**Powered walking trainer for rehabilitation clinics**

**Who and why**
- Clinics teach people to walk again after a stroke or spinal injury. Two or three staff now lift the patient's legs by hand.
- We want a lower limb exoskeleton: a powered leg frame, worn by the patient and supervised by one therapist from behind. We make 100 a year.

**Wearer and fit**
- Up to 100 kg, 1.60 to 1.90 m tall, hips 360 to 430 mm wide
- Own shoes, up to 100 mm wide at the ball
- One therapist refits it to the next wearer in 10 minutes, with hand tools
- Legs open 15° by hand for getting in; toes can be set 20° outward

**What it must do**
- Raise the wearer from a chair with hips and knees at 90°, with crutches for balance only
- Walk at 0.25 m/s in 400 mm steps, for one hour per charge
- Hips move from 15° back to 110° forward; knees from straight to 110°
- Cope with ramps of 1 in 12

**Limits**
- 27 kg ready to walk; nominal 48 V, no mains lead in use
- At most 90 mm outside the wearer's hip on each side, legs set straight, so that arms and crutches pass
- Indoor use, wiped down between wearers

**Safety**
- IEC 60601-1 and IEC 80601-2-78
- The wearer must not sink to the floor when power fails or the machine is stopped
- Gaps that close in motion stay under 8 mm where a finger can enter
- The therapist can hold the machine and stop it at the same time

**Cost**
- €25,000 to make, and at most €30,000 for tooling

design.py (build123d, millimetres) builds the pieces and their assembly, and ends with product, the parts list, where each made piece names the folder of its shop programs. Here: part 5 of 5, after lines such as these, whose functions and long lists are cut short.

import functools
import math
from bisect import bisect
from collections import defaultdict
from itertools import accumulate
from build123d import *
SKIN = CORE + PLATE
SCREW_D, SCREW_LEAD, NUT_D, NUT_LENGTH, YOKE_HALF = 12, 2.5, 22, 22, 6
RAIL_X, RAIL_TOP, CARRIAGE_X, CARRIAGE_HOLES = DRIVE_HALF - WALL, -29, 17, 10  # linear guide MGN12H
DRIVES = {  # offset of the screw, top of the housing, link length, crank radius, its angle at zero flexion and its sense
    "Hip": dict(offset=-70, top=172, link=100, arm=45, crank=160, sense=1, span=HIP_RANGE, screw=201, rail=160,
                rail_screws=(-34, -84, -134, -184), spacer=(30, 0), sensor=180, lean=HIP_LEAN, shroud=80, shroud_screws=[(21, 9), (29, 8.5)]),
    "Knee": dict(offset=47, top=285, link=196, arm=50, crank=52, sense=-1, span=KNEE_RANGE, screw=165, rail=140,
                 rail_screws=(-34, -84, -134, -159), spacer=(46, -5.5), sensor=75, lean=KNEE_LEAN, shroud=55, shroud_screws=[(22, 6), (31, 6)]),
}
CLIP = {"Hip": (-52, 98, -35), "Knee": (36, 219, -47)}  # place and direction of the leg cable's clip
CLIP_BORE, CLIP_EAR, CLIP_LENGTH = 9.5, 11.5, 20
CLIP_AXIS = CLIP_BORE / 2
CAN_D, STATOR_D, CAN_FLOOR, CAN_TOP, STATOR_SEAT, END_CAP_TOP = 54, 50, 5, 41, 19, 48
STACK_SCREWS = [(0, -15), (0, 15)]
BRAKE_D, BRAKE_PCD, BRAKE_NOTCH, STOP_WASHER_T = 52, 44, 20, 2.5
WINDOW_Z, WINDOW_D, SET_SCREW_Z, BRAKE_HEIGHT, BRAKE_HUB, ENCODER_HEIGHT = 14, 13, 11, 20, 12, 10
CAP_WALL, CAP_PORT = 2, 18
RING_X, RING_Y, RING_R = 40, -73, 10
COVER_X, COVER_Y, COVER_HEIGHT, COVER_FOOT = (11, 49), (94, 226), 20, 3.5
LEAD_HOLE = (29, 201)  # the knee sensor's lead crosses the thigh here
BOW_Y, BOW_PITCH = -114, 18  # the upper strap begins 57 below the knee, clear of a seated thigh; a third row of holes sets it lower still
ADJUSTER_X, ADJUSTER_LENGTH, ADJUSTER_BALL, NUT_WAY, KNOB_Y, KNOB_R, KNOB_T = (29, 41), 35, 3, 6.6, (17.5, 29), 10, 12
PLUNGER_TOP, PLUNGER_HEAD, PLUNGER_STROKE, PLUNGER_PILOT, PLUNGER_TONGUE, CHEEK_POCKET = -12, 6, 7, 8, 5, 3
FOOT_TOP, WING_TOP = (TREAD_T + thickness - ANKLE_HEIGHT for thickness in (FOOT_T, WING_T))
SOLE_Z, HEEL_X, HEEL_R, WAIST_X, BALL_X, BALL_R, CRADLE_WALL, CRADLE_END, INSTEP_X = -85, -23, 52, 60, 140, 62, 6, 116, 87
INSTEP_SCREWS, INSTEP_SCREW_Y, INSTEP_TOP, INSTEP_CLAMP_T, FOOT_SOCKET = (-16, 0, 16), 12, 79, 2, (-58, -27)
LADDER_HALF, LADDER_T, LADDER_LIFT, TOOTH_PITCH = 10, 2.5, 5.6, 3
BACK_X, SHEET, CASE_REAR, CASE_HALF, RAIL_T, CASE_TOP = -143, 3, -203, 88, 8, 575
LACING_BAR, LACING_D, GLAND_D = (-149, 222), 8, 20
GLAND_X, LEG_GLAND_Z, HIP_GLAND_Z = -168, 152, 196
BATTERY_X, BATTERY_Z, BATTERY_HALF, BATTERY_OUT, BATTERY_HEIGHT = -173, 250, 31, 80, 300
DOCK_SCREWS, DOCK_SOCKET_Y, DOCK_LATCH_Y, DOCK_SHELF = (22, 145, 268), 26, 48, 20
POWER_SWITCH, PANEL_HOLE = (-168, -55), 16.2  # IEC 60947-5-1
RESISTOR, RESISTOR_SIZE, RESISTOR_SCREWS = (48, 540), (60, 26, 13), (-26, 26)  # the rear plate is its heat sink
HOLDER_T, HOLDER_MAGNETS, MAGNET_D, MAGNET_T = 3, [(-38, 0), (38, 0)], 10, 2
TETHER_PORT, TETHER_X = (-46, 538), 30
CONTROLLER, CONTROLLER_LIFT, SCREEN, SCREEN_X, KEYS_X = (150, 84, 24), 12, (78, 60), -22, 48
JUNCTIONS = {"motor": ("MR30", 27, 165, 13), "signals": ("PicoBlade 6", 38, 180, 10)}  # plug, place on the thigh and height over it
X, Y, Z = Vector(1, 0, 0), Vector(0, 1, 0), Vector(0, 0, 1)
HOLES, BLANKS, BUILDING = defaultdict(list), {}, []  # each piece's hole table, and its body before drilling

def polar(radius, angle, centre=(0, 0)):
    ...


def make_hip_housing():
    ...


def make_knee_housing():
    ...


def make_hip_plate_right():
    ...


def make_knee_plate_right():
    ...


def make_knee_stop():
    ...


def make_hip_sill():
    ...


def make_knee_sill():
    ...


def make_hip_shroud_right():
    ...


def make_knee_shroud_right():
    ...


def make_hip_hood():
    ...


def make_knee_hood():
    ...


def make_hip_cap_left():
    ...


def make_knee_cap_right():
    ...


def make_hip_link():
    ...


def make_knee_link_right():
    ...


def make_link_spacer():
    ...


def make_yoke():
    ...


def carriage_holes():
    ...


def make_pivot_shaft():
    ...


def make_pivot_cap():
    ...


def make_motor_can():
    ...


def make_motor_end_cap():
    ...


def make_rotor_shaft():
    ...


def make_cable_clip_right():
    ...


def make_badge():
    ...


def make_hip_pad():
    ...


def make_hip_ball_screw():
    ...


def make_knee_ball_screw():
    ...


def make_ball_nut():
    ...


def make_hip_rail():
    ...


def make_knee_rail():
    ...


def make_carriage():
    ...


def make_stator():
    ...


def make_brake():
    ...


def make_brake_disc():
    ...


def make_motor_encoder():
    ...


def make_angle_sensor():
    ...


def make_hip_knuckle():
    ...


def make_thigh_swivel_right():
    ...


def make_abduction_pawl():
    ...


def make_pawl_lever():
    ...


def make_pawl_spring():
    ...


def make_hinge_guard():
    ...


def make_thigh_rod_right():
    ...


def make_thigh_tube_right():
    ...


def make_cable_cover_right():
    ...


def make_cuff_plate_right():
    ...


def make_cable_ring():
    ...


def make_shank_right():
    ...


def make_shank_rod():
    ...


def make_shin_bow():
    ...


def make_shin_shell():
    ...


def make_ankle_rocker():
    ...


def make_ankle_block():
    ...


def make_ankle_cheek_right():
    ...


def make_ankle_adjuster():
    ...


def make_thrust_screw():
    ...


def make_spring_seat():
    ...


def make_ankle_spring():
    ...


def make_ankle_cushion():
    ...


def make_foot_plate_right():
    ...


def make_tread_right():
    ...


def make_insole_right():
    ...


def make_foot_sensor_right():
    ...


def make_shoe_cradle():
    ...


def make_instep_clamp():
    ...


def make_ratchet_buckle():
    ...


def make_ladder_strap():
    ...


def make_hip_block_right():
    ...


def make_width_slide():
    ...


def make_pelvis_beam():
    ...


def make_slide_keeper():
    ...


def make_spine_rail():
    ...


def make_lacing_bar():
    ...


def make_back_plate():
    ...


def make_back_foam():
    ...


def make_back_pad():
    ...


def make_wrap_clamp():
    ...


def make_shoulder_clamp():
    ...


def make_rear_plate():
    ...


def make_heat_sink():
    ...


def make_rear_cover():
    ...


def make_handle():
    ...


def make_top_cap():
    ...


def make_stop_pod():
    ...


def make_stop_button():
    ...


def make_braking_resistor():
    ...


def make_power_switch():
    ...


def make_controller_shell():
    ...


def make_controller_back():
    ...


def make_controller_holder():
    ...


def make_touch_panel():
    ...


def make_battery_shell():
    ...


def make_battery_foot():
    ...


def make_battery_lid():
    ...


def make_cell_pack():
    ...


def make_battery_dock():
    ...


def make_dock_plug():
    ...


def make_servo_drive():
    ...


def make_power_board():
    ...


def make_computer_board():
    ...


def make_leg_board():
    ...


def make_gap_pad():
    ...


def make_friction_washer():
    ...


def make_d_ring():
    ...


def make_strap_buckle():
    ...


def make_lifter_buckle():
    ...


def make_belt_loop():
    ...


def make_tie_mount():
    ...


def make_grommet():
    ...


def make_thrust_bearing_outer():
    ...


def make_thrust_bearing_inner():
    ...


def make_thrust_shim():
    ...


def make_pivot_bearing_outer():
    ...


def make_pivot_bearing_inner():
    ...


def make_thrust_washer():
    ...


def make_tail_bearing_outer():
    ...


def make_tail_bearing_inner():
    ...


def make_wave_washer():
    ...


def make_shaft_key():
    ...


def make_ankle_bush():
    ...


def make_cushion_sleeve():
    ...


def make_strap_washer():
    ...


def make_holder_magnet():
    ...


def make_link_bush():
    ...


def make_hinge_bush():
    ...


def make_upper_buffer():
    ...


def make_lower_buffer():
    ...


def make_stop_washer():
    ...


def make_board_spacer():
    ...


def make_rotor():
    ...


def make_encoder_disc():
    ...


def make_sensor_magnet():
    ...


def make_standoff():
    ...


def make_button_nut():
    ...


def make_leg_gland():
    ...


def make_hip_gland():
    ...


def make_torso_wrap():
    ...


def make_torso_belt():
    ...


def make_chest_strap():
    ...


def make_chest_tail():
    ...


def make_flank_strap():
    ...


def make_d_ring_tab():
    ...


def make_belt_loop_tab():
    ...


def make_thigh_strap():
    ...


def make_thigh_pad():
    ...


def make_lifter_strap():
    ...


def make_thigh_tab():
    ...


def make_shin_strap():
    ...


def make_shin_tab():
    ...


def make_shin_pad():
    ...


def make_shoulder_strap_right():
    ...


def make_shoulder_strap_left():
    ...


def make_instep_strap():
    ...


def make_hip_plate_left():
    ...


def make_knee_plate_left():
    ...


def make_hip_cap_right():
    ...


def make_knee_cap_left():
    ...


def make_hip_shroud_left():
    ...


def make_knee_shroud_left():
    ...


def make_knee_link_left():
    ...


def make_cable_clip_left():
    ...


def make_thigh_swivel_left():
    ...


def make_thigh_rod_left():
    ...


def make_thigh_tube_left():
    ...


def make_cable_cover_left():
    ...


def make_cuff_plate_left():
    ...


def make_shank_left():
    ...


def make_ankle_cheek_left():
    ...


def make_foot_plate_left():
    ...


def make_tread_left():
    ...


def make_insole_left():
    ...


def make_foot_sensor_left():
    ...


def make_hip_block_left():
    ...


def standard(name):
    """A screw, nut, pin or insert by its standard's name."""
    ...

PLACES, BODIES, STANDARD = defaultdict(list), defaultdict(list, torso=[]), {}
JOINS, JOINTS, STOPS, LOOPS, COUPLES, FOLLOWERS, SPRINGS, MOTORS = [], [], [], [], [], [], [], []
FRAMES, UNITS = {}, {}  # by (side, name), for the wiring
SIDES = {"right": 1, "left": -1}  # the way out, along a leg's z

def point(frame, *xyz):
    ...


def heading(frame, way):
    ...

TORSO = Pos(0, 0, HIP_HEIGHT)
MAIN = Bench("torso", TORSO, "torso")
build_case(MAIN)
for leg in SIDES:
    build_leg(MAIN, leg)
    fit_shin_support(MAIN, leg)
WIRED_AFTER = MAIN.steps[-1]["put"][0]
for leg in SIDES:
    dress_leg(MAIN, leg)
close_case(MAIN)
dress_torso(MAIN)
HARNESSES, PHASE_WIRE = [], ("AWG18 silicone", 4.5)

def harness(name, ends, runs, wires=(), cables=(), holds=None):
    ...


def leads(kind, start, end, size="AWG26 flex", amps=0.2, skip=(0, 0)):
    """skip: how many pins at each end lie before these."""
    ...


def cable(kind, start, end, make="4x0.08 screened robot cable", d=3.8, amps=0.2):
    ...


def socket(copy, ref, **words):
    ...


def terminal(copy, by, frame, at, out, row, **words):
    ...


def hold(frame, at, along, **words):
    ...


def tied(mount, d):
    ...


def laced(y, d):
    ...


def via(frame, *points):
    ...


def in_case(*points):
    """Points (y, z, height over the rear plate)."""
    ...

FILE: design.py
def wire_leg(side):
    out = SIDES[side]
    hip_drive, knee_drive, board = UNITS[side, "Hip drive"], UNITS[side, "Knee drive"], UNITS[side, "board"]
    hip, knee, upper, lower, shin, foot = (FRAMES[side, name] for name in ("Hip", "Knee", "upper", "lower", "shin", "foot"))

    def sided(frame, *points):
        return via(frame, *[(x, y, out * z) for x, y, z in points])

    def flank(*points):
        return via(TORSO, *[(x, -out * y, z) for x, y, z in points])

    def motor_ends(kind):
        frame = FRAMES[side, f"{kind} motor"]
        return {"stator": terminal(UNITS[side, f"{kind} stator"], "lead", frame, (23.5, 0, WINDOW_Z + 2), X, Y, pitch=2.2),
                "encoder": terminal(UNITS[side, f"{kind} encoder"], "JST GH 4", frame, (13, 0, END_CAP_TOP + BRAKE_HEIGHT + 6), X, Y),
                "brake": terminal(UNITS[side, f"{kind} brake"], "lead", frame, (BRAKE_NOTCH, 6, END_CAP_TOP + 12), X, Y, pitch=1.5)}

    def inline(name, way, other):
        """One half of a plug pair that lies over the leg board."""
        by, x, y, height = JUNCTIONS[name]
        return {name: {"by": by, "at": point(lower, x, y, out * (SKIN + height)), "out": heading(lower, way), "row": heading(lower, X),
                       "body": f"{side} thigh", "mates": f"{side.capitalize()} {other}.{name}"}}

    def sensor(kind):
        return terminal(UNITS[side, f"{kind} sensor"], "JST GH 3", FRAMES[side, f"{kind} sensor"], (21, 0, 4), X, Y)

    def gland_hold(name, z):
        return hold(TORSO, (GLAND_X, -out * (CASE_HALF + 5), z), Y * -out, by=UNITS[side, name], after=UNITS[side, name])

    def clip(kind, face):
        *centre, direction = CLIP[kind]
        saddle = UNITS[side, f"{kind} clip"]
        return hold(FRAMES[side, kind], (*centre, face * (SKIN + CLIP_AXIS)), Vector(*polar(1, direction)), by=saddle, after=saddle)

    def under_cover(x, height):
        return hold(lower, (x, COVER_Y[0] + 5, out * (SKIN + height)), Y, by=UNITS[side, "cover"], after=UNITS[side, "cover"])

    harness(f"{side} hip",
            {"phases": socket(hip_drive, "J2"), "count": socket(hip_drive, "J5"), "release": socket(hip_drive, "J7"),
             "bare": hold(FRAMES[side, "Hip motor"], (52, 0, CAP_PORT), -X, by="strip", body=f"{side} hip unit"), **motor_ends("Hip")},
            [["phases", 95, *flank((-180, 38, 227), (-165, 42, 212)), "gland"],
             ["count", 136, *flank((-160, 30, 300)), "bar", 88, "gland"], ["release", 145, "bar"],
             {"via": ["gland", 200, *flank((-185, 145, 190), (-215, 180, 165), (-200, 210, 146)), "bare", 17, "cap"], "cover": "braid"},
             ["cap", 12, "stator"], ["cap", 52, *via(FRAMES[side, "Hip motor"], (30, 5, 30), (30, 5, 48)), "brake"],
             ["cap", 71, *via(FRAMES[side, "Hip motor"], (30.5, 0, 30), (30.5, 0, 56)), "encoder"]],
            leads("motor", "phases", "stator", *PHASE_WIRE) + leads("encoder", "bare", "encoder", "AWG28 flex")
            + leads("brake", "release", "brake"), [cable("encoder", "count", "bare")],
            {"gland": gland_hold("Hip gland", HIP_GLAND_Z), "bar": laced(-out * 24, 4.8),
             "cap": hold(FRAMES[side, "Hip motor"], (35, 0, CAP_PORT), X, by=UNITS[side, "Hip cap"], after=UNITS[side, "Hip cap"])})

    harness(f"{side} leg",
            {"phases": socket(knee_drive, "J2"), "count": socket(knee_drive, "J5"), "bus": socket(knee_drive, "J4"),
             "release": socket(knee_drive, "J7"), "angle": socket(hip_drive, "J6"), "sensor": sensor("Hip"),
             "node": socket(board, "J1"), **inline("motor", -Y, "knee motor"), **inline("signals", -Y, "knee motor")},
            [["phases", 80, "gland"], ["count", 140, *flank((-158, 38, 200)), "gland"], ["bus", 135, *flank((-158, 38 + 10 * out, 195)), "gland"],
             ["release", 140, "gland"], ["angle", 135, "rail", 135, *flank((-165, 62, 195)), "gland"],
             {"via": ["gland", 200, *flank((-160, 150, 145), (-130, 180, 105)), "hip", 430, *sided(hip, (5, 58, -20)),
                      *sided(upper, (46, -20, 0), *[(RING_X, RING_Y + y, 0) for y in (18, 0, -14)], (40, -130, 20), (48, -180, 28)), "knee", 390,
                      *sided(knee, (96, 160, 30), (124, 90, 32), (86, 18, 32), (34, 46, 27)), "cover"], "cover": "braid"},
             {"via": ["hip", 130, *sided(hip, (-30, 72, -24), (-45, 30, -24), (-42, 5, -24)), "sensor"], "cover": "sleeve"},
             ["cover", 31, "node"],
             ["cover", 60, "motor"], ["cover", 85, *sided(lower, (38, 140, 31)), "signals"]],
            leads("motor", "phases", "motor", *PHASE_WIRE) + leads("brake", "release", "signals", skip=(0, 4)) + leads("angle", "angle", "sensor"),
            [cable("encoder", "count", "signals"), cable("bus", "bus", "node", "4x0.14 screened robot cable", 4.4)],
            {"gland": gland_hold("Leg gland", LEG_GLAND_Z), "hip": clip("Hip", -out), "knee": clip("Knee", out),
             "rail": tied((side, "signal mount"), 2), "cover": under_cover(sum(COVER_X) / 2, CLIP_BORE / 2)})

    motor = FRAMES[side, "Knee motor"]
    harness(f"{side} knee motor",
            {**inline("motor", Y, "leg"), **inline("signals", Y, "leg"), **motor_ends("Knee")},
            [["motor", 53, "neck"], ["signals", 50, "neck"],
             {"via": ["neck", 70, *sided(knee, (8, 255, 12), (11.5, 275, 2)), "split"], "cover": "sleeve"},
             ["split", 23, "stator"], ["split", 70, *via(motor, (30, 5, 25), (30, 5, 48)), "brake"],
             ["split", 88, *via(motor, (30.5, 0, 30), (30.5, 0, 56)), "encoder"]],
            leads("motor", "motor", "stator", *PHASE_WIRE) + leads("encoder", "signals", "encoder", "AWG28 flex")
            + leads("brake", "signals", "brake", skip=(4, 0)),
            holds={"neck": hold(lower, (sum(COVER_X) / 2, COVER_Y[1] - 1, out * (SKIN + 6)), Y), "split": hold(motor, (35.5, 0, 0), Z)})

    harness(f"{side} knee angle", {"board": socket(board, "J3"), "sensor": sensor("Knee")},
            [{"via": ["board", 100, *sided(lower, (*LEAD_HOLE, 15), (*LEAD_HOLE, -15)), "high", 90, "low", 59, "sensor"], "cover": "sleeve"}],
            leads("angle", "board", "sensor"), holds={name: tied((side, f"{name} mount"), 3) for name in ("high", "low")})

    # the foot lead's slack for the telescope is wound round the rod
    coil = [(x, -240 - 6 * k, z) for k in range(14) for z, x in [polar(21, 45 * k)]]
    harness(f"{side} foot",
            {"board": socket(board, "J2"),
             "sole": terminal(UNITS[side, "foot sensor"], "JST GH 4", foot, (FOOT_SOCKET[0], FOOT_TOP + 8, out * FOOT_SOCKET[1]), Y, X)},
            [["board", 35 - out, "cover"],
             {"via": ["cover", 180, *sided(lower, (12, 0, 28)), "shank", 130, *sided(shin, (0, BOW_Y, 26)), "clamp", 380, *sided(shin, *coil),
                      "cheek", 78, "sole"], "cover": "braid"}],
            leads("foot", "board", "sole"),
            holds={"cover": under_cover(18, 1.5), **{name: tied((side, f"{name} mount"), 3) for name in ("shank", "clamp", "cheek")}})


def wire_case():
    power, computer = "Power board-1", "Computer board-1"
    for side, pack, (minus, plus), bus, outlets in (("right", "J1", ("GND", "PACK_R"), "J2", ("J3", "J4")),
                                                    ("left", "J2", ("MID", "PACK_L"), "J3", ("J6", "J5"))):
        out = SIDES[side]
        harness(f"{side} pack",
                {"dock": terminal(UNITS[side, "dock plug"], "lead", FRAMES[side, "dock"], (0, DOCK_SOCKET_Y - 6, -DOCK_SHELF / 2), -Y, X, pitch=8),
                 "board": socket(power, pack, fitted_in_place=True)},
                [["dock", 120, *via(TORSO, (BATTERY_X, -out * 75, BATTERY_Z - 8)), "rail", 85, "board"]],
                [[minus, "dock.1", "board.1", "AWG12 silicone black", 18], [plus, "dock.2", "board.2", "AWG12 silicone red", 18]],
                holds={"rail": tied((side, "rail mount"), 9)})
        ways = [140, *in_case((-out * 55, 290, 42))], [142, *in_case((-out * 10, 290, 42)), "bar", 100 + 12 * out]
        for kind, ref, way in zip(DRIVES, outlets, ways):
            harness(f"{side} {kind} supply",
                    {"board": socket(power, ref, keyed="all four carry the same supply"), "drive": socket(UNITS[side, f"{kind} drive"], "J1")},
                    [{"via": ["board", *way, "drive"], "cover": "twisted"}],
                    [["GND", "board.1", "drive.1", "AWG16 silicone black", 4.5], [f"+48V_{ref}>+48V", "board.2", "drive.2", "AWG16 silicone red", 4.5]],
                    holds={"bar": laced(-out * 10, 6)} if "bar" in way else None)
        for kind, source, way in (("Hip", socket(computer, bus, keyed="both are the same bus"), [115, "rail", 115]),
                                  ("Knee", socket(UNITS[side, "Hip drive"], "J4"), [135])):
            harness(f"{side} {kind} bus", {"from": source, "to": socket(UNITS[side, f"{kind} drive"], "J3", keyed="both are the same bus")},
                    [{"via": ["from", *way, "to"], "cover": "twisted"}], leads("drive bus", "from", "to"),
                    holds={"rail": tied((side, "bus mount"), 3)} if "rail" in way else None)
    harness("logic", {"power": socket(power, "J8"), "computer": socket(computer, "J1")}, [["power", 50, "computer"]],
            leads("logic", "power", "computer", "AWG24", 0.8))
    harness("stop", {"board": socket(power, "J7"), "button": terminal("Stop button-1", "lead", PLACES["Stop button"][0], (0, 0, -28), -Z, X, pitch=6)},
            [{"via": ["board", 85, "button"], "cover": "twisted"}], leads("stop", "board", "button", "AWG24"))
    harness("resistor", {"board": socket(power, "J10"),
                         "load": terminal("Braking resistor-1", "lead", PLACES["Braking resistor"][0], (10, -RESISTOR_SIZE[1] / 2, 8), -Y, X, pitch=5)},
            [{"via": ["board", 150, "load"], "cover": "twisted"}], leads("resistor", "board", "load", "AWG18 silicone", 6))
    harness("switch", {"board": socket(power, "J9"), "switch": terminal("Power switch-1", "solder", TORSO, (*POWER_SWITCH, CASE_TOP - 22), -Z, Y, pitch=6)},
            [{"via": ["board", 145, "switch"], "cover": "twisted"}], leads("switch", "board", "switch", "AWG24", 0.3))
    screen = FRAMES["controller"]
    harness("tether",
            {"board": socket(computer, "J4", fitted_in_place=True), "panel": terminal("Touch panel-1", "JST GH 4", screen, (TETHER_X, 14, 12), -Y, X)},
            [["board", 112, "grommet", 380, *in_case((-48, 495, -30), (-44, 390, -45), (-34, 480, -80)), "shell", 52, "panel"]],
            cables=[cable("bus", "board", "panel", "4x0.14 screened cable", 5, 0.3)],
            holds={"grommet": hold(TORSO, (CASE_REAR - SHEET / 2, *TETHER_PORT), X, by=UNITS["grommet"]),
                   "shell": hold(screen, (TETHER_X, 1.2 - CONTROLLER[1] / 2, 5.5), Y, by="Controller shell-1")})


wire_case()
for leg in SIDES:
    wire_leg(leg)


# ================================================================ the product
def made(material, finish, *names, **words):
    handed = [f"{name[:-2]} {side}" for name in names if name.endswith(" *") for side in SIDES]
    return {name: {"folder": name.lower().replace(" ", "_"), "material": material, "finish": finish, **words}
            for name in [name for name in names if not name.endswith(" *")] + handed}


def bought(what, material, finish, **grams):
    return {name.replace("_", " "): {"bought": what, "material": material, "finish": finish, "grams": g} for name, g in grams.items()}


def thread(male, d, pitch, start, end):
    return {"male": male, "d": d, "pitch": pitch, "from": tuple(start), "to": tuple(end)}


MOTOR = "frameless brushless motor 50 x 14, 0.5 N m, 1.6 N m peak, 3800 rpm at 50 V"
RATCHET = "ratchet buckle with ladder strap 20 mm"
BRIGHT = ("ISO4762 M8x25", "ISO4762 M5x8")
ANODISED, NYLON, CLOTH = "#26272a anodised aluminium", "#2b2c2f plastic", "#1b1c1f fabric"
PIECES = {
    **made("aluminium 7075-T6", ANODISED, "Hip housing", "Knee housing", "Hip knuckle", "Thigh swivel *", "Hinge guard", "Thigh tube *", "Shank *",
           "Shin bow", "Ankle rocker", "Ankle block", "Foot plate *", "Width slide", "Pelvis beam", "Spine rail", "Pivot cap",
           "Cuff plate *", "Slide keeper", "Wrap clamp", "Shoulder clamp", "Instep clamp"),
    **made("aluminium 7075-T6", "#3b3c3f anodised aluminium", "Hip plate *", "Knee plate *", "Ankle cheek *", "Hip block *"),
    **made("aluminium 7075-T6", "aluminium", "Link spacer", "Ankle adjuster", "Pawl lever"),
    **made("aluminium 6061-T6", ANODISED, "Motor can", "Motor end cap", "Lacing bar", "Back plate", "Rear plate"),
    **made("aluminium 6061-T4", ANODISED, "Handle"),
    **made("aluminium 6063-T6", ANODISED, "Heat sink", "Battery shell"),
    **made("alloy steel 42CrMo4", "blackened steel", "Hip link", "Knee link *", "Yoke", "Thigh rod *", "Shank rod", "Rotor shaft", "Spring seat"),
    **made("alloy steel 42CrMo4", "nickel", "Abduction pawl"),
    **made("stainless steel 303", "stainless steel", "Pivot shaft"),
    **made("spring steel", "blackened steel", "Pawl spring"),
    **made("PA12", NYLON, "Hip cap *", "Knee cap *", "Hip sill", "Knee sill", "Hip shroud *", "Knee shroud *", "Hip hood", "Knee hood",
           "Cable clip *", "Cable cover *", "Shin shell", "Shoe cradle", "Top cap", "Stop pod",
           "Controller shell", "Controller back", "Controller holder", "Battery foot", "Battery lid", "Battery dock"),
    **made("PA12", "#77787a plastic", "Rear cover"),
    **made("acrylic", "#1590dc plastic", "Badge"),
    **made("rubber", "black rubber", "Tread *", "Insole *", "Ankle cushion", "Friction washer"),
    **made("silicone", "grey rubber", "Gap pad"),
    **made("foam", "black foam", "Back foam", "Hip pad", "Thigh pad", "Shin pad"),
    **made("fabric", CLOTH, "Back pad", "Torso wrap", "Shoulder strap *", "Thigh strap", "Shin strap", "Instep strap"),
    **made("fabric", "#2e3034 fabric", "Torso belt", "Chest strap", "Chest tail", "Lifter strap", "Flank strap", "D ring tab", "Belt loop tab",
           "Thigh tab", "Shin tab"),
    **made("FR4", "green", "Servo drive", "Power board", "Computer board", "Leg board"),
    **made("alloy steel 42CrMo4", "blackened steel", "Knee stop"),
    **bought("ball screw 12 x 2.5 with nut, machined ends", "steel", "steel", Hip_ball_screw=180, Knee_ball_screw=151, Ball_nut=55),
    **bought("linear guide MGN12H, rail tapped from below", "steel", "steel", Hip_rail=104, Knee_rail=91, Carriage=54),
    **bought(MOTOR, "copper", "copper", Stator=110),
    **bought(MOTOR, "steel", "steel", Rotor=45),
    **bought("spring-applied brake 52 x 20, 48 V 7 W, 1.5 N m, keyed hub 8 mm, with push-button hand release, 30 N", "steel", "steel", Brake=235, Brake_disc=25),
    **bought("absolute encoder kit 5 V, 14 bit, RS-485, 6 mm bore", "PC", "black plastic", Motor_encoder=6, Encoder_disc=2),
    **bought("absolute magnetic angle sensor 5 V, 12 bit, PWM output", "PC", NYLON, Angle_sensor=14),
    **bought("angular contact ball bearing 7200, 10 x 30 x 9, sealed", "steel", "steel", Thrust_bearing_outer=22, Thrust_bearing_inner=8),
    **bought("shim ring DIN 988 22 x 30, picked from 0.3 to 0.8", "steel", "steel", Thrust_shim=1.3),
    **bought("needle roller bearing HK2210, 22 x 28 x 10, 10.5 kN static, with inner ring 17 x 22 x 11", "steel", "steel",
             Pivot_bearing_outer=13, Pivot_bearing_inner=13),
    **bought("PTFE-faced thrust washer 22 x 32 x 0.5", "bronze", "bronze", Thrust_washer=1.6),
    **bought("wave washer for bearing 688, 1.6 free, 20 N at 0.8", "steel", "blackened steel", Wave_washer=0.1),
    **bought("parallel key DIN 6885 A 2 x 2 x 8", "steel", "steel", Shaft_key=0.2),
    **bought("die spring ISO 10243 25 x 44, heavy, 187 N/mm", "steel", "blackened steel", Ankle_spring=68),
    **bought("ball-ended thrust screw M8 x 35, hardened flat-faced ball, 9 kN", "steel", "blackened steel", Thrust_screw=10),
    **bought("wrapped PTFE bush 12 x 14 x 25", "bronze", "bronze", Ankle_bush=8),
    **bought("steel spacer 6.6 x 11 x 2.7", "steel", "steel", Cushion_sleeve=1.3),
    **bought("wide washer 5.3 x 20 x 1.5", "steel", "blackened steel", Strap_washer=3.4),
    **bought("deep groove ball bearing 688, 8 x 16 x 5, shielded", "steel", "steel", Tail_bearing_outer=2, Tail_bearing_inner=2),
    **bought("wrapped PTFE bush 10 x 12 x 4", "bronze", "bronze", Link_bush=1),
    **bought("wrapped PTFE bush 10 x 12 x 20", "bronze", "bronze", Hinge_bush=5),
    **bought("urethane buffer 21 x 15 x 19", "rubber", "black rubber", Upper_buffer=4),
    **bought("urethane buffer 20 x 12 x 4", "rubber", "black rubber", Lower_buffer=1),
    **bought("hardened washer 4.3 x 20 x 2.5", "steel", "blackened steel", Stop_washer=6),
    **bought("nylon spacer 2.7 x 5 x 1", "PA6", "white plastic", Board_spacer=0.1),
    **bought("eye screw M4, 17 mm eye", "stainless steel", "stainless steel", Cable_ring=5),
    **bought("toe and heel force sensor film 3.3 V", "PET", "black plastic", Foot_sensor_right=35, Foot_sensor_left=35),
    **bought(RATCHET, "aluminium", "aluminium", Ratchet_buckle=18),
    **bought(RATCHET, "PA6", NYLON, Ladder_strap=9),
    **bought("side release buckle 20 mm", "acetal", NYLON, Strap_buckle=8),
    **bought("sew-on ladder lock buckle 25 mm", "acetal", NYLON, Lifter_buckle=4),
    **bought("welded D-ring 38 mm", "steel", "steel", D_ring=12),
    **bought("welded webbing loop 38 mm", "steel", "steel", Belt_loop=6),
    **bought("lithium-ion battery pack 7S4P 24 V 12 Ah, charged to 28.7 V, with fuse, protection board and thermistor", "cells", "blue plastic",
             Cell_pack=1310),
    **bought("blind-mate battery plug 2-pole 60 V 40 A, with crimped AWG12 leads", "PA6", "black plastic", Dock_plug=9),
    **bought("emergency stop switch 16 mm, 30 mm head, latching, normally closed, 60 V 1 A, with leads", "PA6", "#c0281e plastic", Stop_button=22),
    **bought("aluminium-housed braking resistor 10 ohm 50 W, 350 W for 3 s, with leads", "aluminium 6063-T6", "aluminium", Braking_resistor=38),
    **bought("on/off push switch 16 mm, latching, 60 V 2 A", "PA6", "black plastic", Power_switch=12),
    **bought("ring nut M16 x 1", "PA6", "black plastic", Button_nut=1),
    **bought("touch display 3.5 inch with keypad and CAN controller, 5 V 1.5 W", "glass", "#a9cbe6 plastic", Touch_panel=95),
    **bought("split cable gland M20 x 1.5 for 6 to 12 mm", "PA6", "black plastic", Leg_gland=8, Hip_gland=8),
    **bought("rubber grommet 5 x 9 x 3", "rubber", "black rubber", Grommet=1),
    **bought("adhesive cable tie mount 12 x 12", "PA6", "black plastic", Tie_mount=0.4),
    "Sensor magnet": {"bought": "MAGNET 6x3"},  # magnetised across its diameter
    "Holder magnet": {"bought": f"MAGNET {MAGNET_D}x{MAGNET_T}"},
    "Standoff": {"bought": "STANDOFF M3x8"},
    **{name: {"bought": part, **({"finish": "blackened steel"} if ("screw" in name or "pin" in name) and part not in BRIGHT else {})}
       for name, part in STANDARD.items()},
}
DOWELLED = {"Hip": ["Hip housing"], "Knee": ["Knee housing", "Thigh tube right", "Thigh tube left"]}  # reamed with that drive's side plates
THREADS = {
    **{f"{kind} ball screw": [thread(True, 10, 0.75, (0, 0, -3), (0, 0, 5)), thread(False, 4, 0.7, (0, 0, -d["screw"]), (0, 0, 10 - d["screw"]))]
       for kind, d in DRIVES.items()},
    **{f"{kind} rail": [thread(False, 4, 0.7, (RAIL_X, y, 0), (RAIL_X - 8, y, 0)) for y in d["rail_screws"]] for kind, d in DRIVES.items()},
    **{name: [thread(True, GLAND_D, 1.5, (0, 0, 0), (0, 0, -RAIL_T))] for name in ("Leg gland", "Hip gland")},
    "Carriage": [thread(False, 3, 0.5, (CARRIAGE_X, y, z), (CARRIAGE_X + 4, y, z)) for y, z in carriage_holes()],
    "Ball nut": [thread(True, 18, 1, (0, 0, -YOKE_HALF), (0, 0, 4))],
    "Brake": [thread(False, 3, 0.5, (x, y, BRAKE_HEIGHT), (x, y, BRAKE_HEIGHT - 8)) for x, y in STACK_SCREWS],
    "Ratchet buckle": [thread(False, 5, 0.8, (0, 0, 0), (0, 0, LADDER_LIFT))],
    "Cable ring": [thread(True, 4, 0.7, (0, 0, 0), (0, 0, -8))],
    **{name: [thread(True, 16, 1, (0, 0, -1), (0, 0, -14))] for name in ("Stop button", "Power switch")},
    "Button nut": [thread(False, 16, 1, (0, 0, 0), (0, 0, 4))],
    "Dog screw M6x6": [thread(True, 6, 1, (0, 0, 0), (0, 0, -4))],
    "Thumb screw M5x26": [thread(True, 5, 0.8, (0, 0, -10), (0, 0, -26))],
    "Thrust screw": [thread(True, 8, 1.25, (0, 0, PLUNGER_TOP + ADJUSTER_LENGTH), (0, 0, PLUNGER_TOP + ADJUSTER_BALL))],
}

if __name__ == "__main__":
    assembly = Compound(children=[
        *[place * make_rear_plate() for place in PLACES["Rear plate"]],  # Rear plate
        *[place * make_heat_sink() for place in PLACES["Heat sink"]],  # Heat sink
        *[place * make_handle() for place in PLACES["Handle"]],  # Handle
        *[place * make_stop_pod() for place in PLACES["Stop pod"]],  # Stop pod
        *[place * make_gap_pad() for place in PLACES["Gap pad"]],  # Gap pad
        *[place * make_servo_drive() for place in PLACES["Servo drive"]],  # Servo drive
        *[place * make_power_board() for place in PLACES["Power board"]],  # Power board
        *[place * make_computer_board() for place in PLACES["Computer board"]],  # Computer board
        *[place * make_spine_rail() for place in PLACES["Spine rail"]],  # Spine rail
        *[place * make_battery_dock() for place in PLACES["Battery dock"]],  # Battery dock
        *[place * make_lacing_bar() for place in PLACES["Lacing bar"]],  # Lacing bar
        *[place * make_pelvis_beam() for place in PLACES["Pelvis beam"]],  # Pelvis beam
        *[place * make_slide_keeper() for place in PLACES["Slide keeper"]],  # Slide keeper
        *[place * make_top_cap() for place in PLACES["Top cap"]],  # Top cap
        *[place * make_friction_washer() for place in PLACES["Friction washer"]],  # Friction washer
        *[place * make_controller_holder() for place in PLACES["Controller holder"]],  # Controller holder
        *[place * make_controller_shell() for place in PLACES["Controller shell"]],  # Controller shell
        *[place * make_controller_back() for place in PLACES["Controller back"]],  # Controller back
        *[place * make_hip_housing() for place in PLACES["Hip housing"]],  # Hip housing
        *[place * make_yoke() for place in PLACES["Yoke"]],  # Yoke

        *[place * make_motor_can() for place in PLACES["Motor can"]],  # Motor can
        *[place * make_rotor_shaft() for place in PLACES["Rotor shaft"]],  # Rotor shaft
        *[place * make_motor_end_cap() for place in PLACES["Motor end cap"]],  # Motor end cap
        *[place * make_hip_link() for place in PLACES["Hip link"]],  # Hip link
        *[place * make_hip_hood() for place in PLACES["Hip hood"]],  # Hip hood
        *[place * make_link_spacer() for place in PLACES["Link spacer"]],  # Link spacer
        *[place * make_hip_knuckle() for place in PLACES["Hip knuckle"]],  # Hip knuckle
        *[place * make_hip_shroud_right() for place in PLACES["Hip shroud right"]],  # Hip shroud right
        *[place * make_hip_shroud_left() for place in PLACES["Hip shroud left"]],  # Hip shroud left
        *[place * make_hip_plate_left() for place in PLACES["Hip plate left"]],  # Hip plate left
        *[place * make_hip_sill() for place in PLACES["Hip sill"]],  # Hip sill
        *[place * make_hip_plate_right() for place in PLACES["Hip plate right"]],  # Hip plate right
        *[place * make_pivot_shaft() for place in PLACES["Pivot shaft"]],  # Pivot shaft
        *[place * make_pivot_cap() for place in PLACES["Pivot cap"]],  # Pivot cap
        *[place * make_badge() for place in PLACES["Badge"]],  # Badge
        *[place * make_hip_pad() for place in PLACES["Hip pad"]],  # Hip pad
        *[place * make_hip_block_right() for place in PLACES["Hip block right"]],  # Hip block right
        *[place * make_width_slide() for place in PLACES["Width slide"]],  # Width slide
        *[place * make_thigh_swivel_right() for place in PLACES["Thigh swivel right"]],  # Thigh swivel right
        *[place * make_thigh_rod_right() for place in PLACES["Thigh rod right"]],  # Thigh rod right
        *[place * make_pawl_spring() for place in PLACES["Pawl spring"]],  # Pawl spring
        *[place * make_abduction_pawl() for place in PLACES["Abduction pawl"]],  # Abduction pawl
        *[place * make_hinge_guard() for place in PLACES["Hinge guard"]],  # Hinge guard
        *[place * make_pawl_lever() for place in PLACES["Pawl lever"]],  # Pawl lever
        *[place * make_knee_housing() for place in PLACES["Knee housing"]],  # Knee housing
        *[place * make_knee_link_left() for place in PLACES["Knee link left"]],  # Knee link left
        *[place * make_knee_hood() for place in PLACES["Knee hood"]],  # Knee hood
        *[place * make_shank_right() for place in PLACES["Shank right"]],  # Shank right
        *[place * make_knee_link_right() for place in PLACES["Knee link right"]],  # Knee link right
        *[place * make_knee_shroud_right() for place in PLACES["Knee shroud right"]],  # Knee shroud right
        *[place * make_knee_shroud_left() for place in PLACES["Knee shroud left"]],  # Knee shroud left
        *[place * make_knee_plate_left() for place in PLACES["Knee plate left"]],  # Knee plate left
        *[place * make_knee_stop() for place in PLACES["Knee stop"]],  # Knee stop
        *[place * make_thigh_tube_right() for place in PLACES["Thigh tube right"]],  # Thigh tube right
        *[place * make_knee_sill() for place in PLACES["Knee sill"]],  # Knee sill
        *[place * make_knee_plate_right() for place in PLACES["Knee plate right"]],  # Knee plate right
        *[place * make_leg_board() for place in PLACES["Leg board"]],  # Leg board
        *[place * make_ankle_block() for place in PLACES["Ankle block"]],  # Ankle block
        *[place * make_ankle_rocker() for place in PLACES["Ankle rocker"]],  # Ankle rocker
        *[place * make_spring_seat() for place in PLACES["Spring seat"]],  # Spring seat
        *[place * make_ankle_adjuster() for place in PLACES["Ankle adjuster"]],  # Ankle adjuster
        *[place * make_shank_rod() for place in PLACES["Shank rod"]],  # Shank rod
        *[place * make_ankle_cheek_right() for place in PLACES["Ankle cheek right"]],  # Ankle cheek right
        *[place * make_ankle_cheek_left() for place in PLACES["Ankle cheek left"]],  # Ankle cheek left
        *[place * make_foot_plate_right() for place in PLACES["Foot plate right"]],  # Foot plate right
        *[place * make_insole_right() for place in PLACES["Insole right"]],  # Insole right
        *[place * make_shoe_cradle() for place in PLACES["Shoe cradle"]],  # Shoe cradle
        *[place * make_ankle_cushion() for place in PLACES["Ankle cushion"]],  # Ankle cushion
        *[place * make_tread_right() for place in PLACES["Tread right"]],  # Tread right
        *[place * make_instep_strap() for place in PLACES["Instep strap"]],  # Instep strap
        *[place * make_instep_clamp() for place in PLACES["Instep clamp"]],  # Instep clamp
        *[place * make_shin_shell() for place in PLACES["Shin shell"]],  # Shin shell
        *[place * make_shin_strap() for place in PLACES["Shin strap"]],  # Shin strap
        *[place * make_shin_tab() for place in PLACES["Shin tab"]],  # Shin tab
        *[place * make_shin_pad() for place in PLACES["Shin pad"]],  # Shin pad
        *[place * make_shin_bow() for place in PLACES["Shin bow"]],  # Shin bow
        *[place * make_hip_block_left() for place in PLACES["Hip block left"]],  # Hip block left
        *[place * make_thigh_swivel_left() for place in PLACES["Thigh swivel left"]],  # Thigh swivel left
        *[place * make_thigh_rod_left() for place in PLACES["Thigh rod left"]],  # Thigh rod left
        *[place * make_shank_left() for place in PLACES["Shank left"]],  # Shank left
        *[place * make_thigh_tube_left() for place in PLACES["Thigh tube left"]],  # Thigh tube left
        *[place * make_foot_plate_left() for place in PLACES["Foot plate left"]],  # Foot plate left
        *[place * make_insole_left() for place in PLACES["Insole left"]],  # Insole left
        *[place * make_tread_left() for place in PLACES["Tread left"]],  # Tread left
        *[place * make_hip_cap_right() for place in PLACES["Hip cap right"]],  # Hip cap right
        *[place * make_hip_cap_left() for place in PLACES["Hip cap left"]],  # Hip cap left
        *[place * make_cable_clip_left() for place in PLACES["Cable clip left"]],  # Cable clip left
        *[place * make_knee_cap_right() for place in PLACES["Knee cap right"]],  # Knee cap right
        *[place * make_knee_cap_left() for place in PLACES["Knee cap left"]],  # Knee cap left
        *[place * make_cable_clip_right() for place in PLACES["Cable clip right"]],  # Cable clip right
        *[place * make_cable_cover_right() for place in PLACES["Cable cover right"]],  # Cable cover right
        *[place * make_cuff_plate_right() for place in PLACES["Cuff plate right"]],  # Cuff plate right
        *[place * make_thigh_strap() for place in PLACES["Thigh strap"]],  # Thigh strap
        *[place * make_thigh_tab() for place in PLACES["Thigh tab"]],  # Thigh tab
        *[place * make_thigh_pad() for place in PLACES["Thigh pad"]],  # Thigh pad
        *[place * make_cable_cover_left() for place in PLACES["Cable cover left"]],  # Cable cover left
        *[place * make_cuff_plate_left() for place in PLACES["Cuff plate left"]],  # Cuff plate left
        *[place * make_back_plate() for place in PLACES["Back plate"]],  # Back plate
        *[place * make_rear_cover() for place in PLACES["Rear cover"]],  # Rear cover
        *[place * make_battery_foot() for place in PLACES["Battery foot"]],  # Battery foot
        *[place * make_battery_shell() for place in PLACES["Battery shell"]],  # Battery shell
        *[place * make_battery_lid() for place in PLACES["Battery lid"]],  # Battery lid
        *[place * make_back_foam() for place in PLACES["Back foam"]],  # Back foam
        *[place * make_torso_wrap() for place in PLACES["Torso wrap"]],  # Torso wrap
        *[place * make_torso_belt() for place in PLACES["Torso belt"]],  # Torso belt
        *[place * make_d_ring_tab() for place in PLACES["D ring tab"]],  # D ring tab
        *[place * make_belt_loop_tab() for place in PLACES["Belt loop tab"]],  # Belt loop tab
        *[place * make_chest_strap() for place in PLACES["Chest strap"]],  # Chest strap
        *[place * make_chest_tail() for place in PLACES["Chest tail"]],  # Chest tail
        *[place * make_shoulder_strap_right() for place in PLACES["Shoulder strap right"]],  # Shoulder strap right
        *[place * make_shoulder_strap_left() for place in PLACES["Shoulder strap left"]],  # Shoulder strap left
        *[place * make_flank_strap() for place in PLACES["Flank strap"]],  # Flank strap
        *[place * make_lifter_strap() for place in PLACES["Lifter strap"]],  # Lifter strap
        *[place * make_wrap_clamp() for place in PLACES["Wrap clamp"]],  # Wrap clamp
        *[place * make_shoulder_clamp() for place in PLACES["Shoulder clamp"]],  # Shoulder clamp
        *[place * make_back_pad() for place in PLACES["Back pad"]],  # Back pad
        *[place * make_standoff() for place in PLACES["Standoff"]],  # Standoff
        *[place * make_grommet() for place in PLACES["Grommet"]],  # Grommet
        *[place * make_stop_button() for place in PLACES["Stop button"]],  # Stop button
        *[place * make_button_nut() for place in PLACES["Button nut"]],  # Button nut
        *[place * make_braking_resistor() for place in PLACES["Braking resistor"]],  # Braking resistor
        *[place * make_tie_mount() for place in PLACES["Tie mount"]],  # Tie mount
        *[place * make_dock_plug() for place in PLACES["Dock plug"]],  # Dock plug
        *[place * make_power_switch() for place in PLACES["Power switch"]],  # Power switch
        *[place * make_touch_panel() for place in PLACES["Touch panel"]],  # Touch panel
        *[place * make_holder_magnet() for place in PLACES["Holder magnet"]],  # Holder magnet
        *[place * make_hip_rail() for place in PLACES["Hip rail"]],  # Hip rail
        *[place * make_carriage() for place in PLACES["Carriage"]],  # Carriage
        *[place * make_hip_ball_screw() for place in PLACES["Hip ball screw"]],  # Hip ball screw
        *[place * make_ball_nut() for place in PLACES["Ball nut"]],  # Ball nut
        *[place * make_upper_buffer() for place in PLACES["Upper buffer"]],  # Upper buffer
        *[place * make_thrust_bearing_outer() for place in PLACES["Thrust bearing outer"]],  # Thrust bearing outer
        *[place * make_thrust_bearing_inner() for place in PLACES["Thrust bearing inner"]],  # Thrust bearing inner
        *[place * make_thrust_shim() for place in PLACES["Thrust shim"]],  # Thrust shim
        *[place * make_shaft_key() for place in PLACES["Shaft key"]],  # Shaft key
        *[place * make_stator() for place in PLACES["Stator"]],  # Stator
        *[place * make_rotor() for place in PLACES["Rotor"]],  # Rotor
        *[place * make_tail_bearing_outer() for place in PLACES["Tail bearing outer"]],  # Tail bearing outer
        *[place * make_tail_bearing_inner() for place in PLACES["Tail bearing inner"]],  # Tail bearing inner
        *[place * make_wave_washer() for place in PLACES["Wave washer"]],  # Wave washer
        *[place * make_motor_encoder() for place in PLACES["Motor encoder"]],  # Motor encoder
        *[place * make_encoder_disc() for place in PLACES["Encoder disc"]],  # Encoder disc
        *[place * make_link_bush() for place in PLACES["Link bush"]],  # Link bush
        *[place * make_lower_buffer() for place in PLACES["Lower buffer"]],  # Lower buffer
        *[place * make_stop_washer() for place in PLACES["Stop washer"]],  # Stop washer
        *[place * make_pivot_bearing_outer() for place in PLACES["Pivot bearing outer"]],  # Pivot bearing outer
        *[place * make_pivot_bearing_inner() for place in PLACES["Pivot bearing inner"]],  # Pivot bearing inner
        *[place * make_thrust_washer() for place in PLACES["Thrust washer"]],  # Thrust washer
        *[place * make_sensor_magnet() for place in PLACES["Sensor magnet"]],  # Sensor magnet
        *[place * make_angle_sensor() for place in PLACES["Angle sensor"]],  # Angle sensor
        *[place * make_hinge_bush() for place in PLACES["Hinge bush"]],  # Hinge bush
        *[place * make_cable_ring() for place in PLACES["Cable ring"]],  # Cable ring
        *[place * make_knee_rail() for place in PLACES["Knee rail"]],  # Knee rail
        *[place * make_knee_ball_screw() for place in PLACES["Knee ball screw"]],  # Knee ball screw
        *[place * make_brake() for place in PLACES["Brake"]],  # Brake
        *[place * make_brake_disc() for place in PLACES["Brake disc"]],  # Brake disc
        *[place * make_board_spacer() for place in PLACES["Board spacer"]],  # Board spacer
        *[place * make_ankle_bush() for place in PLACES["Ankle bush"]],  # Ankle bush
        *[place * make_ankle_spring() for place in PLACES["Ankle spring"]],  # Ankle spring
        *[place * make_thrust_screw() for place in PLACES["Thrust screw"]],  # Thrust screw
        *[place * make_foot_sensor_right() for place in PLACES["Foot sensor right"]],  # Foot sensor right
        *[place * make_cushion_sleeve() for place in PLACES["Cushion sleeve"]],  # Cushion sleeve
        *[place * make_ratchet_buckle() for place in PLACES["Ratchet buckle"]],  # Ratchet buckle
        *[place * make_ladder_strap() for place in PLACES["Ladder strap"]],  # Ladder strap
        *[place * make_strap_washer() for place in PLACES["Strap washer"]],  # Strap washer
        *[place * make_foot_sensor_left() for place in PLACES["Foot sensor left"]],  # Foot sensor left
        *[place * make_leg_gland() for place in PLACES["Leg gland"]],  # Leg gland
        *[place * make_hip_gland() for place in PLACES["Hip gland"]],  # Hip gland
        *[place * make_cell_pack() for place in PLACES["Cell pack"]],  # Cell pack
        *[place * make_d_ring() for place in PLACES["D ring"]],  # D ring
        *[place * make_belt_loop() for place in PLACES["Belt loop"]],  # Belt loop
        *[place * make_strap_buckle() for place in PLACES["Strap buckle"]],  # Strap buckle
        *[place * make_lifter_buckle() for place in PLACES["Lifter buckle"]],  # Lifter buckle
        *[place * standard("ISO7380 M3x12") for place in PLACES["Button screw M3x12"]],  # Button screw M3x12
        *[place * standard("ISO7380 M3x20") for place in PLACES["Button screw M3x20"]],  # Button screw M3x20
        *[place * standard("ISO7380 M3x5") for place in PLACES["Button screw M3x5"]],  # Button screw M3x5
        *[place * standard("ISO7380 M3x6") for place in PLACES["Button screw M3x6"]],  # Button screw M3x6
        *[place * standard("ISO7380 M4x10") for place in PLACES["Button screw M4x10"]],  # Button screw M4x10
        *[place * standard("ISO7380 M4x16") for place in PLACES["Button screw M4x16"]],  # Button screw M4x16
        *[place * standard("ISO7380 M4x8") for place in PLACES["Button screw M4x8"]],  # Button screw M4x8
        *[place * standard("ISO7380 M5x10") for place in PLACES["Button screw M5x10"]],  # Button screw M5x10
        *[place * standard("ISO7380 M5x12") for place in PLACES["Button screw M5x12"]],  # Button screw M5x12
        *[place * standard("ISO7380 M5x16") for place in PLACES["Button screw M5x16"]],  # Button screw M5x16
        *[place * standard("ISO7380 M5x20") for place in PLACES["Button screw M5x20"]],  # Button screw M5x20
        *[place * standard("ISO7380 M5x30") for place in PLACES["Button screw M5x30"]],  # Button screw M5x30
        *[place * standard("ISO7380 M5x8") for place in PLACES["Button screw M5x8"]],  # Button screw M5x8
        *[place * standard("ISO7380 M6x12") for place in PLACES["Button screw M6x12"]],  # Button screw M6x12
        *[place * standard("ISO4762 M2.5x5") for place in PLACES["Cap screw M2.5x5"]],  # Cap screw M2.5x5
        *[place * standard("ISO4762 M2.5x6") for place in PLACES["Cap screw M2.5x6"]],  # Cap screw M2.5x6
        *[place * standard("ISO4762 M3x25") for place in PLACES["Cap screw M3x25"]],  # Cap screw M3x25
        *[place * standard("ISO4762 M3x55") for place in PLACES["Cap screw M3x55"]],  # Cap screw M3x55
        *[place * standard("ISO4762 M3x8") for place in PLACES["Cap screw M3x8"]],  # Cap screw M3x8
        *[place * standard("ISO4762 M4x12") for place in PLACES["Cap screw M4x12"]],  # Cap screw M4x12
        *[place * standard("ISO4762 M5x50") for place in PLACES["Cap screw M5x50"]],  # Cap screw M5x50
        *[place * standard("ISO4762 M5x8") for place in PLACES["Cap screw M5x8"]],  # Cap screw M5x8
        *[place * standard("ISO4762 M6x16") for place in PLACES["Cap screw M6x16"]],  # Cap screw M6x16
        *[place * standard("ISO4762 M6x20") for place in PLACES["Cap screw M6x20"]],  # Cap screw M6x20
        *[place * standard("ISO4762 M6x30") for place in PLACES["Cap screw M6x30"]],  # Cap screw M6x30
        *[place * standard("ISO4762 M6x40") for place in PLACES["Cap screw M6x40"]],  # Cap screw M6x40
        *[place * standard("ISO4762 M8x20") for place in PLACES["Cap screw M8x20"]],  # Cap screw M8x20
        *[place * standard("ISO4762 M8x25") for place in PLACES["Cap screw M8x25"]],  # Cap screw M8x25
        *[place * standard("ISO4762 M8x40") for place in PLACES["Cap screw M8x40"]],  # Cap screw M8x40
        *[place * standard("ISO10642 M3x10") for place in PLACES["Countersunk screw M3x10"]],  # Countersunk screw M3x10
        *[place * standard("ISO10642 M3x12") for place in PLACES["Countersunk screw M3x12"]],  # Countersunk screw M3x12
        *[place * standard("ISO10642 M3x8") for place in PLACES["Countersunk screw M3x8"]],  # Countersunk screw M3x8
        *[place * standard("ISO10642 M4x10") for place in PLACES["Countersunk screw M4x10"]],  # Countersunk screw M4x10
        *[place * standard("ISO10642 M4x14") for place in PLACES["Countersunk screw M4x14"]],  # Countersunk screw M4x14
        *[place * standard("ISO10642 M4x16") for place in PLACES["Countersunk screw M4x16"]],  # Countersunk screw M4x16
        *[place * standard("ISO10642 M4x25") for place in PLACES["Countersunk screw M4x25"]],  # Countersunk screw M4x25
        *[place * standard("ISO10642 M5x20") for place in PLACES["Countersunk screw M5x20"]],  # Countersunk screw M5x20
        *[place * standard("ISO10642 M6x20") for place in PLACES["Countersunk screw M6x20"]],  # Countersunk screw M6x20
        *[place * standard("ISO10642 M6x25") for place in PLACES["Countersunk screw M6x25"]],  # Countersunk screw M6x25
        *[place * standard("ISO4028 M6x6") for place in PLACES["Dog screw M6x6"]],  # Dog screw M6x6
        *[place * standard("ISO2338 10x32") for place in PLACES["Dowel pin 10x32"]],  # Dowel pin 10x32
        *[place * standard("ISO2338 10x45") for place in PLACES["Dowel pin 10x45"]],  # Dowel pin 10x45
        *[place * standard("ISO2338 12x36") for place in PLACES["Dowel pin 12x36"]],  # Dowel pin 12x36
        *[place * standard("ISO2338 4x12") for place in PLACES["Dowel pin 4x12"]],  # Dowel pin 4x12
        *[place * standard("ISO2338 5x24") for place in PLACES["Dowel pin 5x24"]],  # Dowel pin 5x24
        *[place * standard("ISO2338 5x30") for place in PLACES["Dowel pin 5x30"]],  # Dowel pin 5x30
        *[place * standard("ISO2338 6x12") for place in PLACES["Dowel pin 6x12"]],  # Dowel pin 6x12
        *[place * standard("ISO2338 6x16") for place in PLACES["Dowel pin 6x16"]],  # Dowel pin 6x16
        *[place * standard("ISO2338 6x45") for place in PLACES["Dowel pin 6x45"]],  # Dowel pin 6x45
        *[place * standard("INSERT M4x6") for place in PLACES["Insert M4x6"]],  # Insert M4x6
        *[place * standard("INSERT M4x8") for place in PLACES["Insert M4x8"]],  # Insert M4x8
        *[place * standard("INSERT M5x5") for place in PLACES["Insert M5x5"]],  # Insert M5x5
        *[place * standard("INSERT M5x7") for place in PLACES["Insert M5x7"]],  # Insert M5x7
        *[place * standard("ISO7040 M5") for place in PLACES["Lock nut M5"]],  # Lock nut M5
        *[place * standard("ISO4026 M3x3") for place in PLACES["Set screw M3x3"]],  # Set screw M3x3
        *[place * standard("ISO4026 M4x5") for place in PLACES["Set screw M4x5"]],  # Set screw M4x5
        *[place * standard("TAPPING 2.9x13") for place in PLACES["Tapping screw 2.9x13"]],  # Tapping screw 2.9x13
        *[place * standard("TAPPING 2.9x16") for place in PLACES["Tapping screw 2.9x16"]],  # Tapping screw 2.9x16
        *[place * standard("TAPPING 2.9x19") for place in PLACES["Tapping screw 2.9x19"]],  # Tapping screw 2.9x19
        *[place * standard("TAPPING 2.9x9.5") for place in PLACES["Tapping screw 2.9x9.5"]],  # Tapping screw 2.9x9.5
        *[place * standard("ISO4035 M10x0.75") for place in PLACES["Thin nut M10x0.75"]],  # Thin nut M10x0.75
        *[place * standard("ISO4035 M8") for place in PLACES["Thin nut M8"]],  # Thin nut M8
        *[place * standard("DIN653 M5x26") for place in PLACES["Thumb screw M5x26"]],  # Thumb screw M5x26
    ])

    for name, entry in PIECES.items():
        cut = [thread(False, h["d"], h["pitch"], h["at"], h["at"] + h["way"] * h["depth"])
               for h in HOLES[f"make_{entry.get('folder')}"] if h["kind"] == "tap"]
        if cut or name in THREADS:
            entry["threads"] = cut + THREADS.get(name, [])

    product = {
        "name": "EksoNR lower limb rehabilitation exoskeleton",
        "yearly": 100,
        "pieces": PIECES,
        "bodies": BODIES,
        "joins": JOINS,
        "joints": JOINTS,
        "stops": STOPS,
        "loops": LOOPS,
        "couples": COUPLES,
        "followers": FOLLOWERS,
        "springs": SPRINGS,
        "drives": MOTORS,
        # a wearer of 100 kg stands on one foot plate; in the swing each plate carries a shank and a foot
        "tools": [{"on": UNITS[side, "foot plate"], "at": point(FRAMES[side, "foot"], 0, FOOT_TOP, out * SOLE_Z), "payload_kg": 6}
                  for side, out in SIDES.items()],
        "carries": [{"on": [UNITS["left", "insole"]], "newtons": 1000}],
        "harnesses": HARNESSES,
        "order": MAIN.steps,
        "balances": True,  # it walks, and the wearer keeps its balance with a cane or crutches
        "show": [
            {"move": {"right hip": -11, "right knee": -50, "left hip": -8, "left knee": 4}, "seconds": 0.9},
            {"move": {"right hip": -33, "right knee": -48, "left hip": 10, "left knee": 58, "left ankle": -6}, "seconds": 0.9},
            {"move": {"right hip": -38, "right knee": -54, "left hip": 38, "left knee": 54, "left ankle": 0}, "seconds": 0.6},
            {"move": {"right hip": -46, "right knee": -50, "left hip": 27, "left knee": 4}, "seconds": 0.9},
            {"move": {"right hip": -28, "right knee": 4, "left hip": 3, "left knee": 4, "right ankle": -6}, "seconds": 0.9},
            {"move": {"right hip": 45, "right knee": 35, "left hip": 0, "left knee": 0, "right ankle": 0}, "seconds": 1.1},
            {"move": {"right hip": 0, "right knee": 0}, "seconds": 0.8},
        ],
        "tolerances": {"together": [[core, f"{kind} plate {hand}"] for kind, cores in DOWELLED.items() for core in cores for hand in SIDES]},
        "spec": {"grams": 27000, "volts": 48},
    }
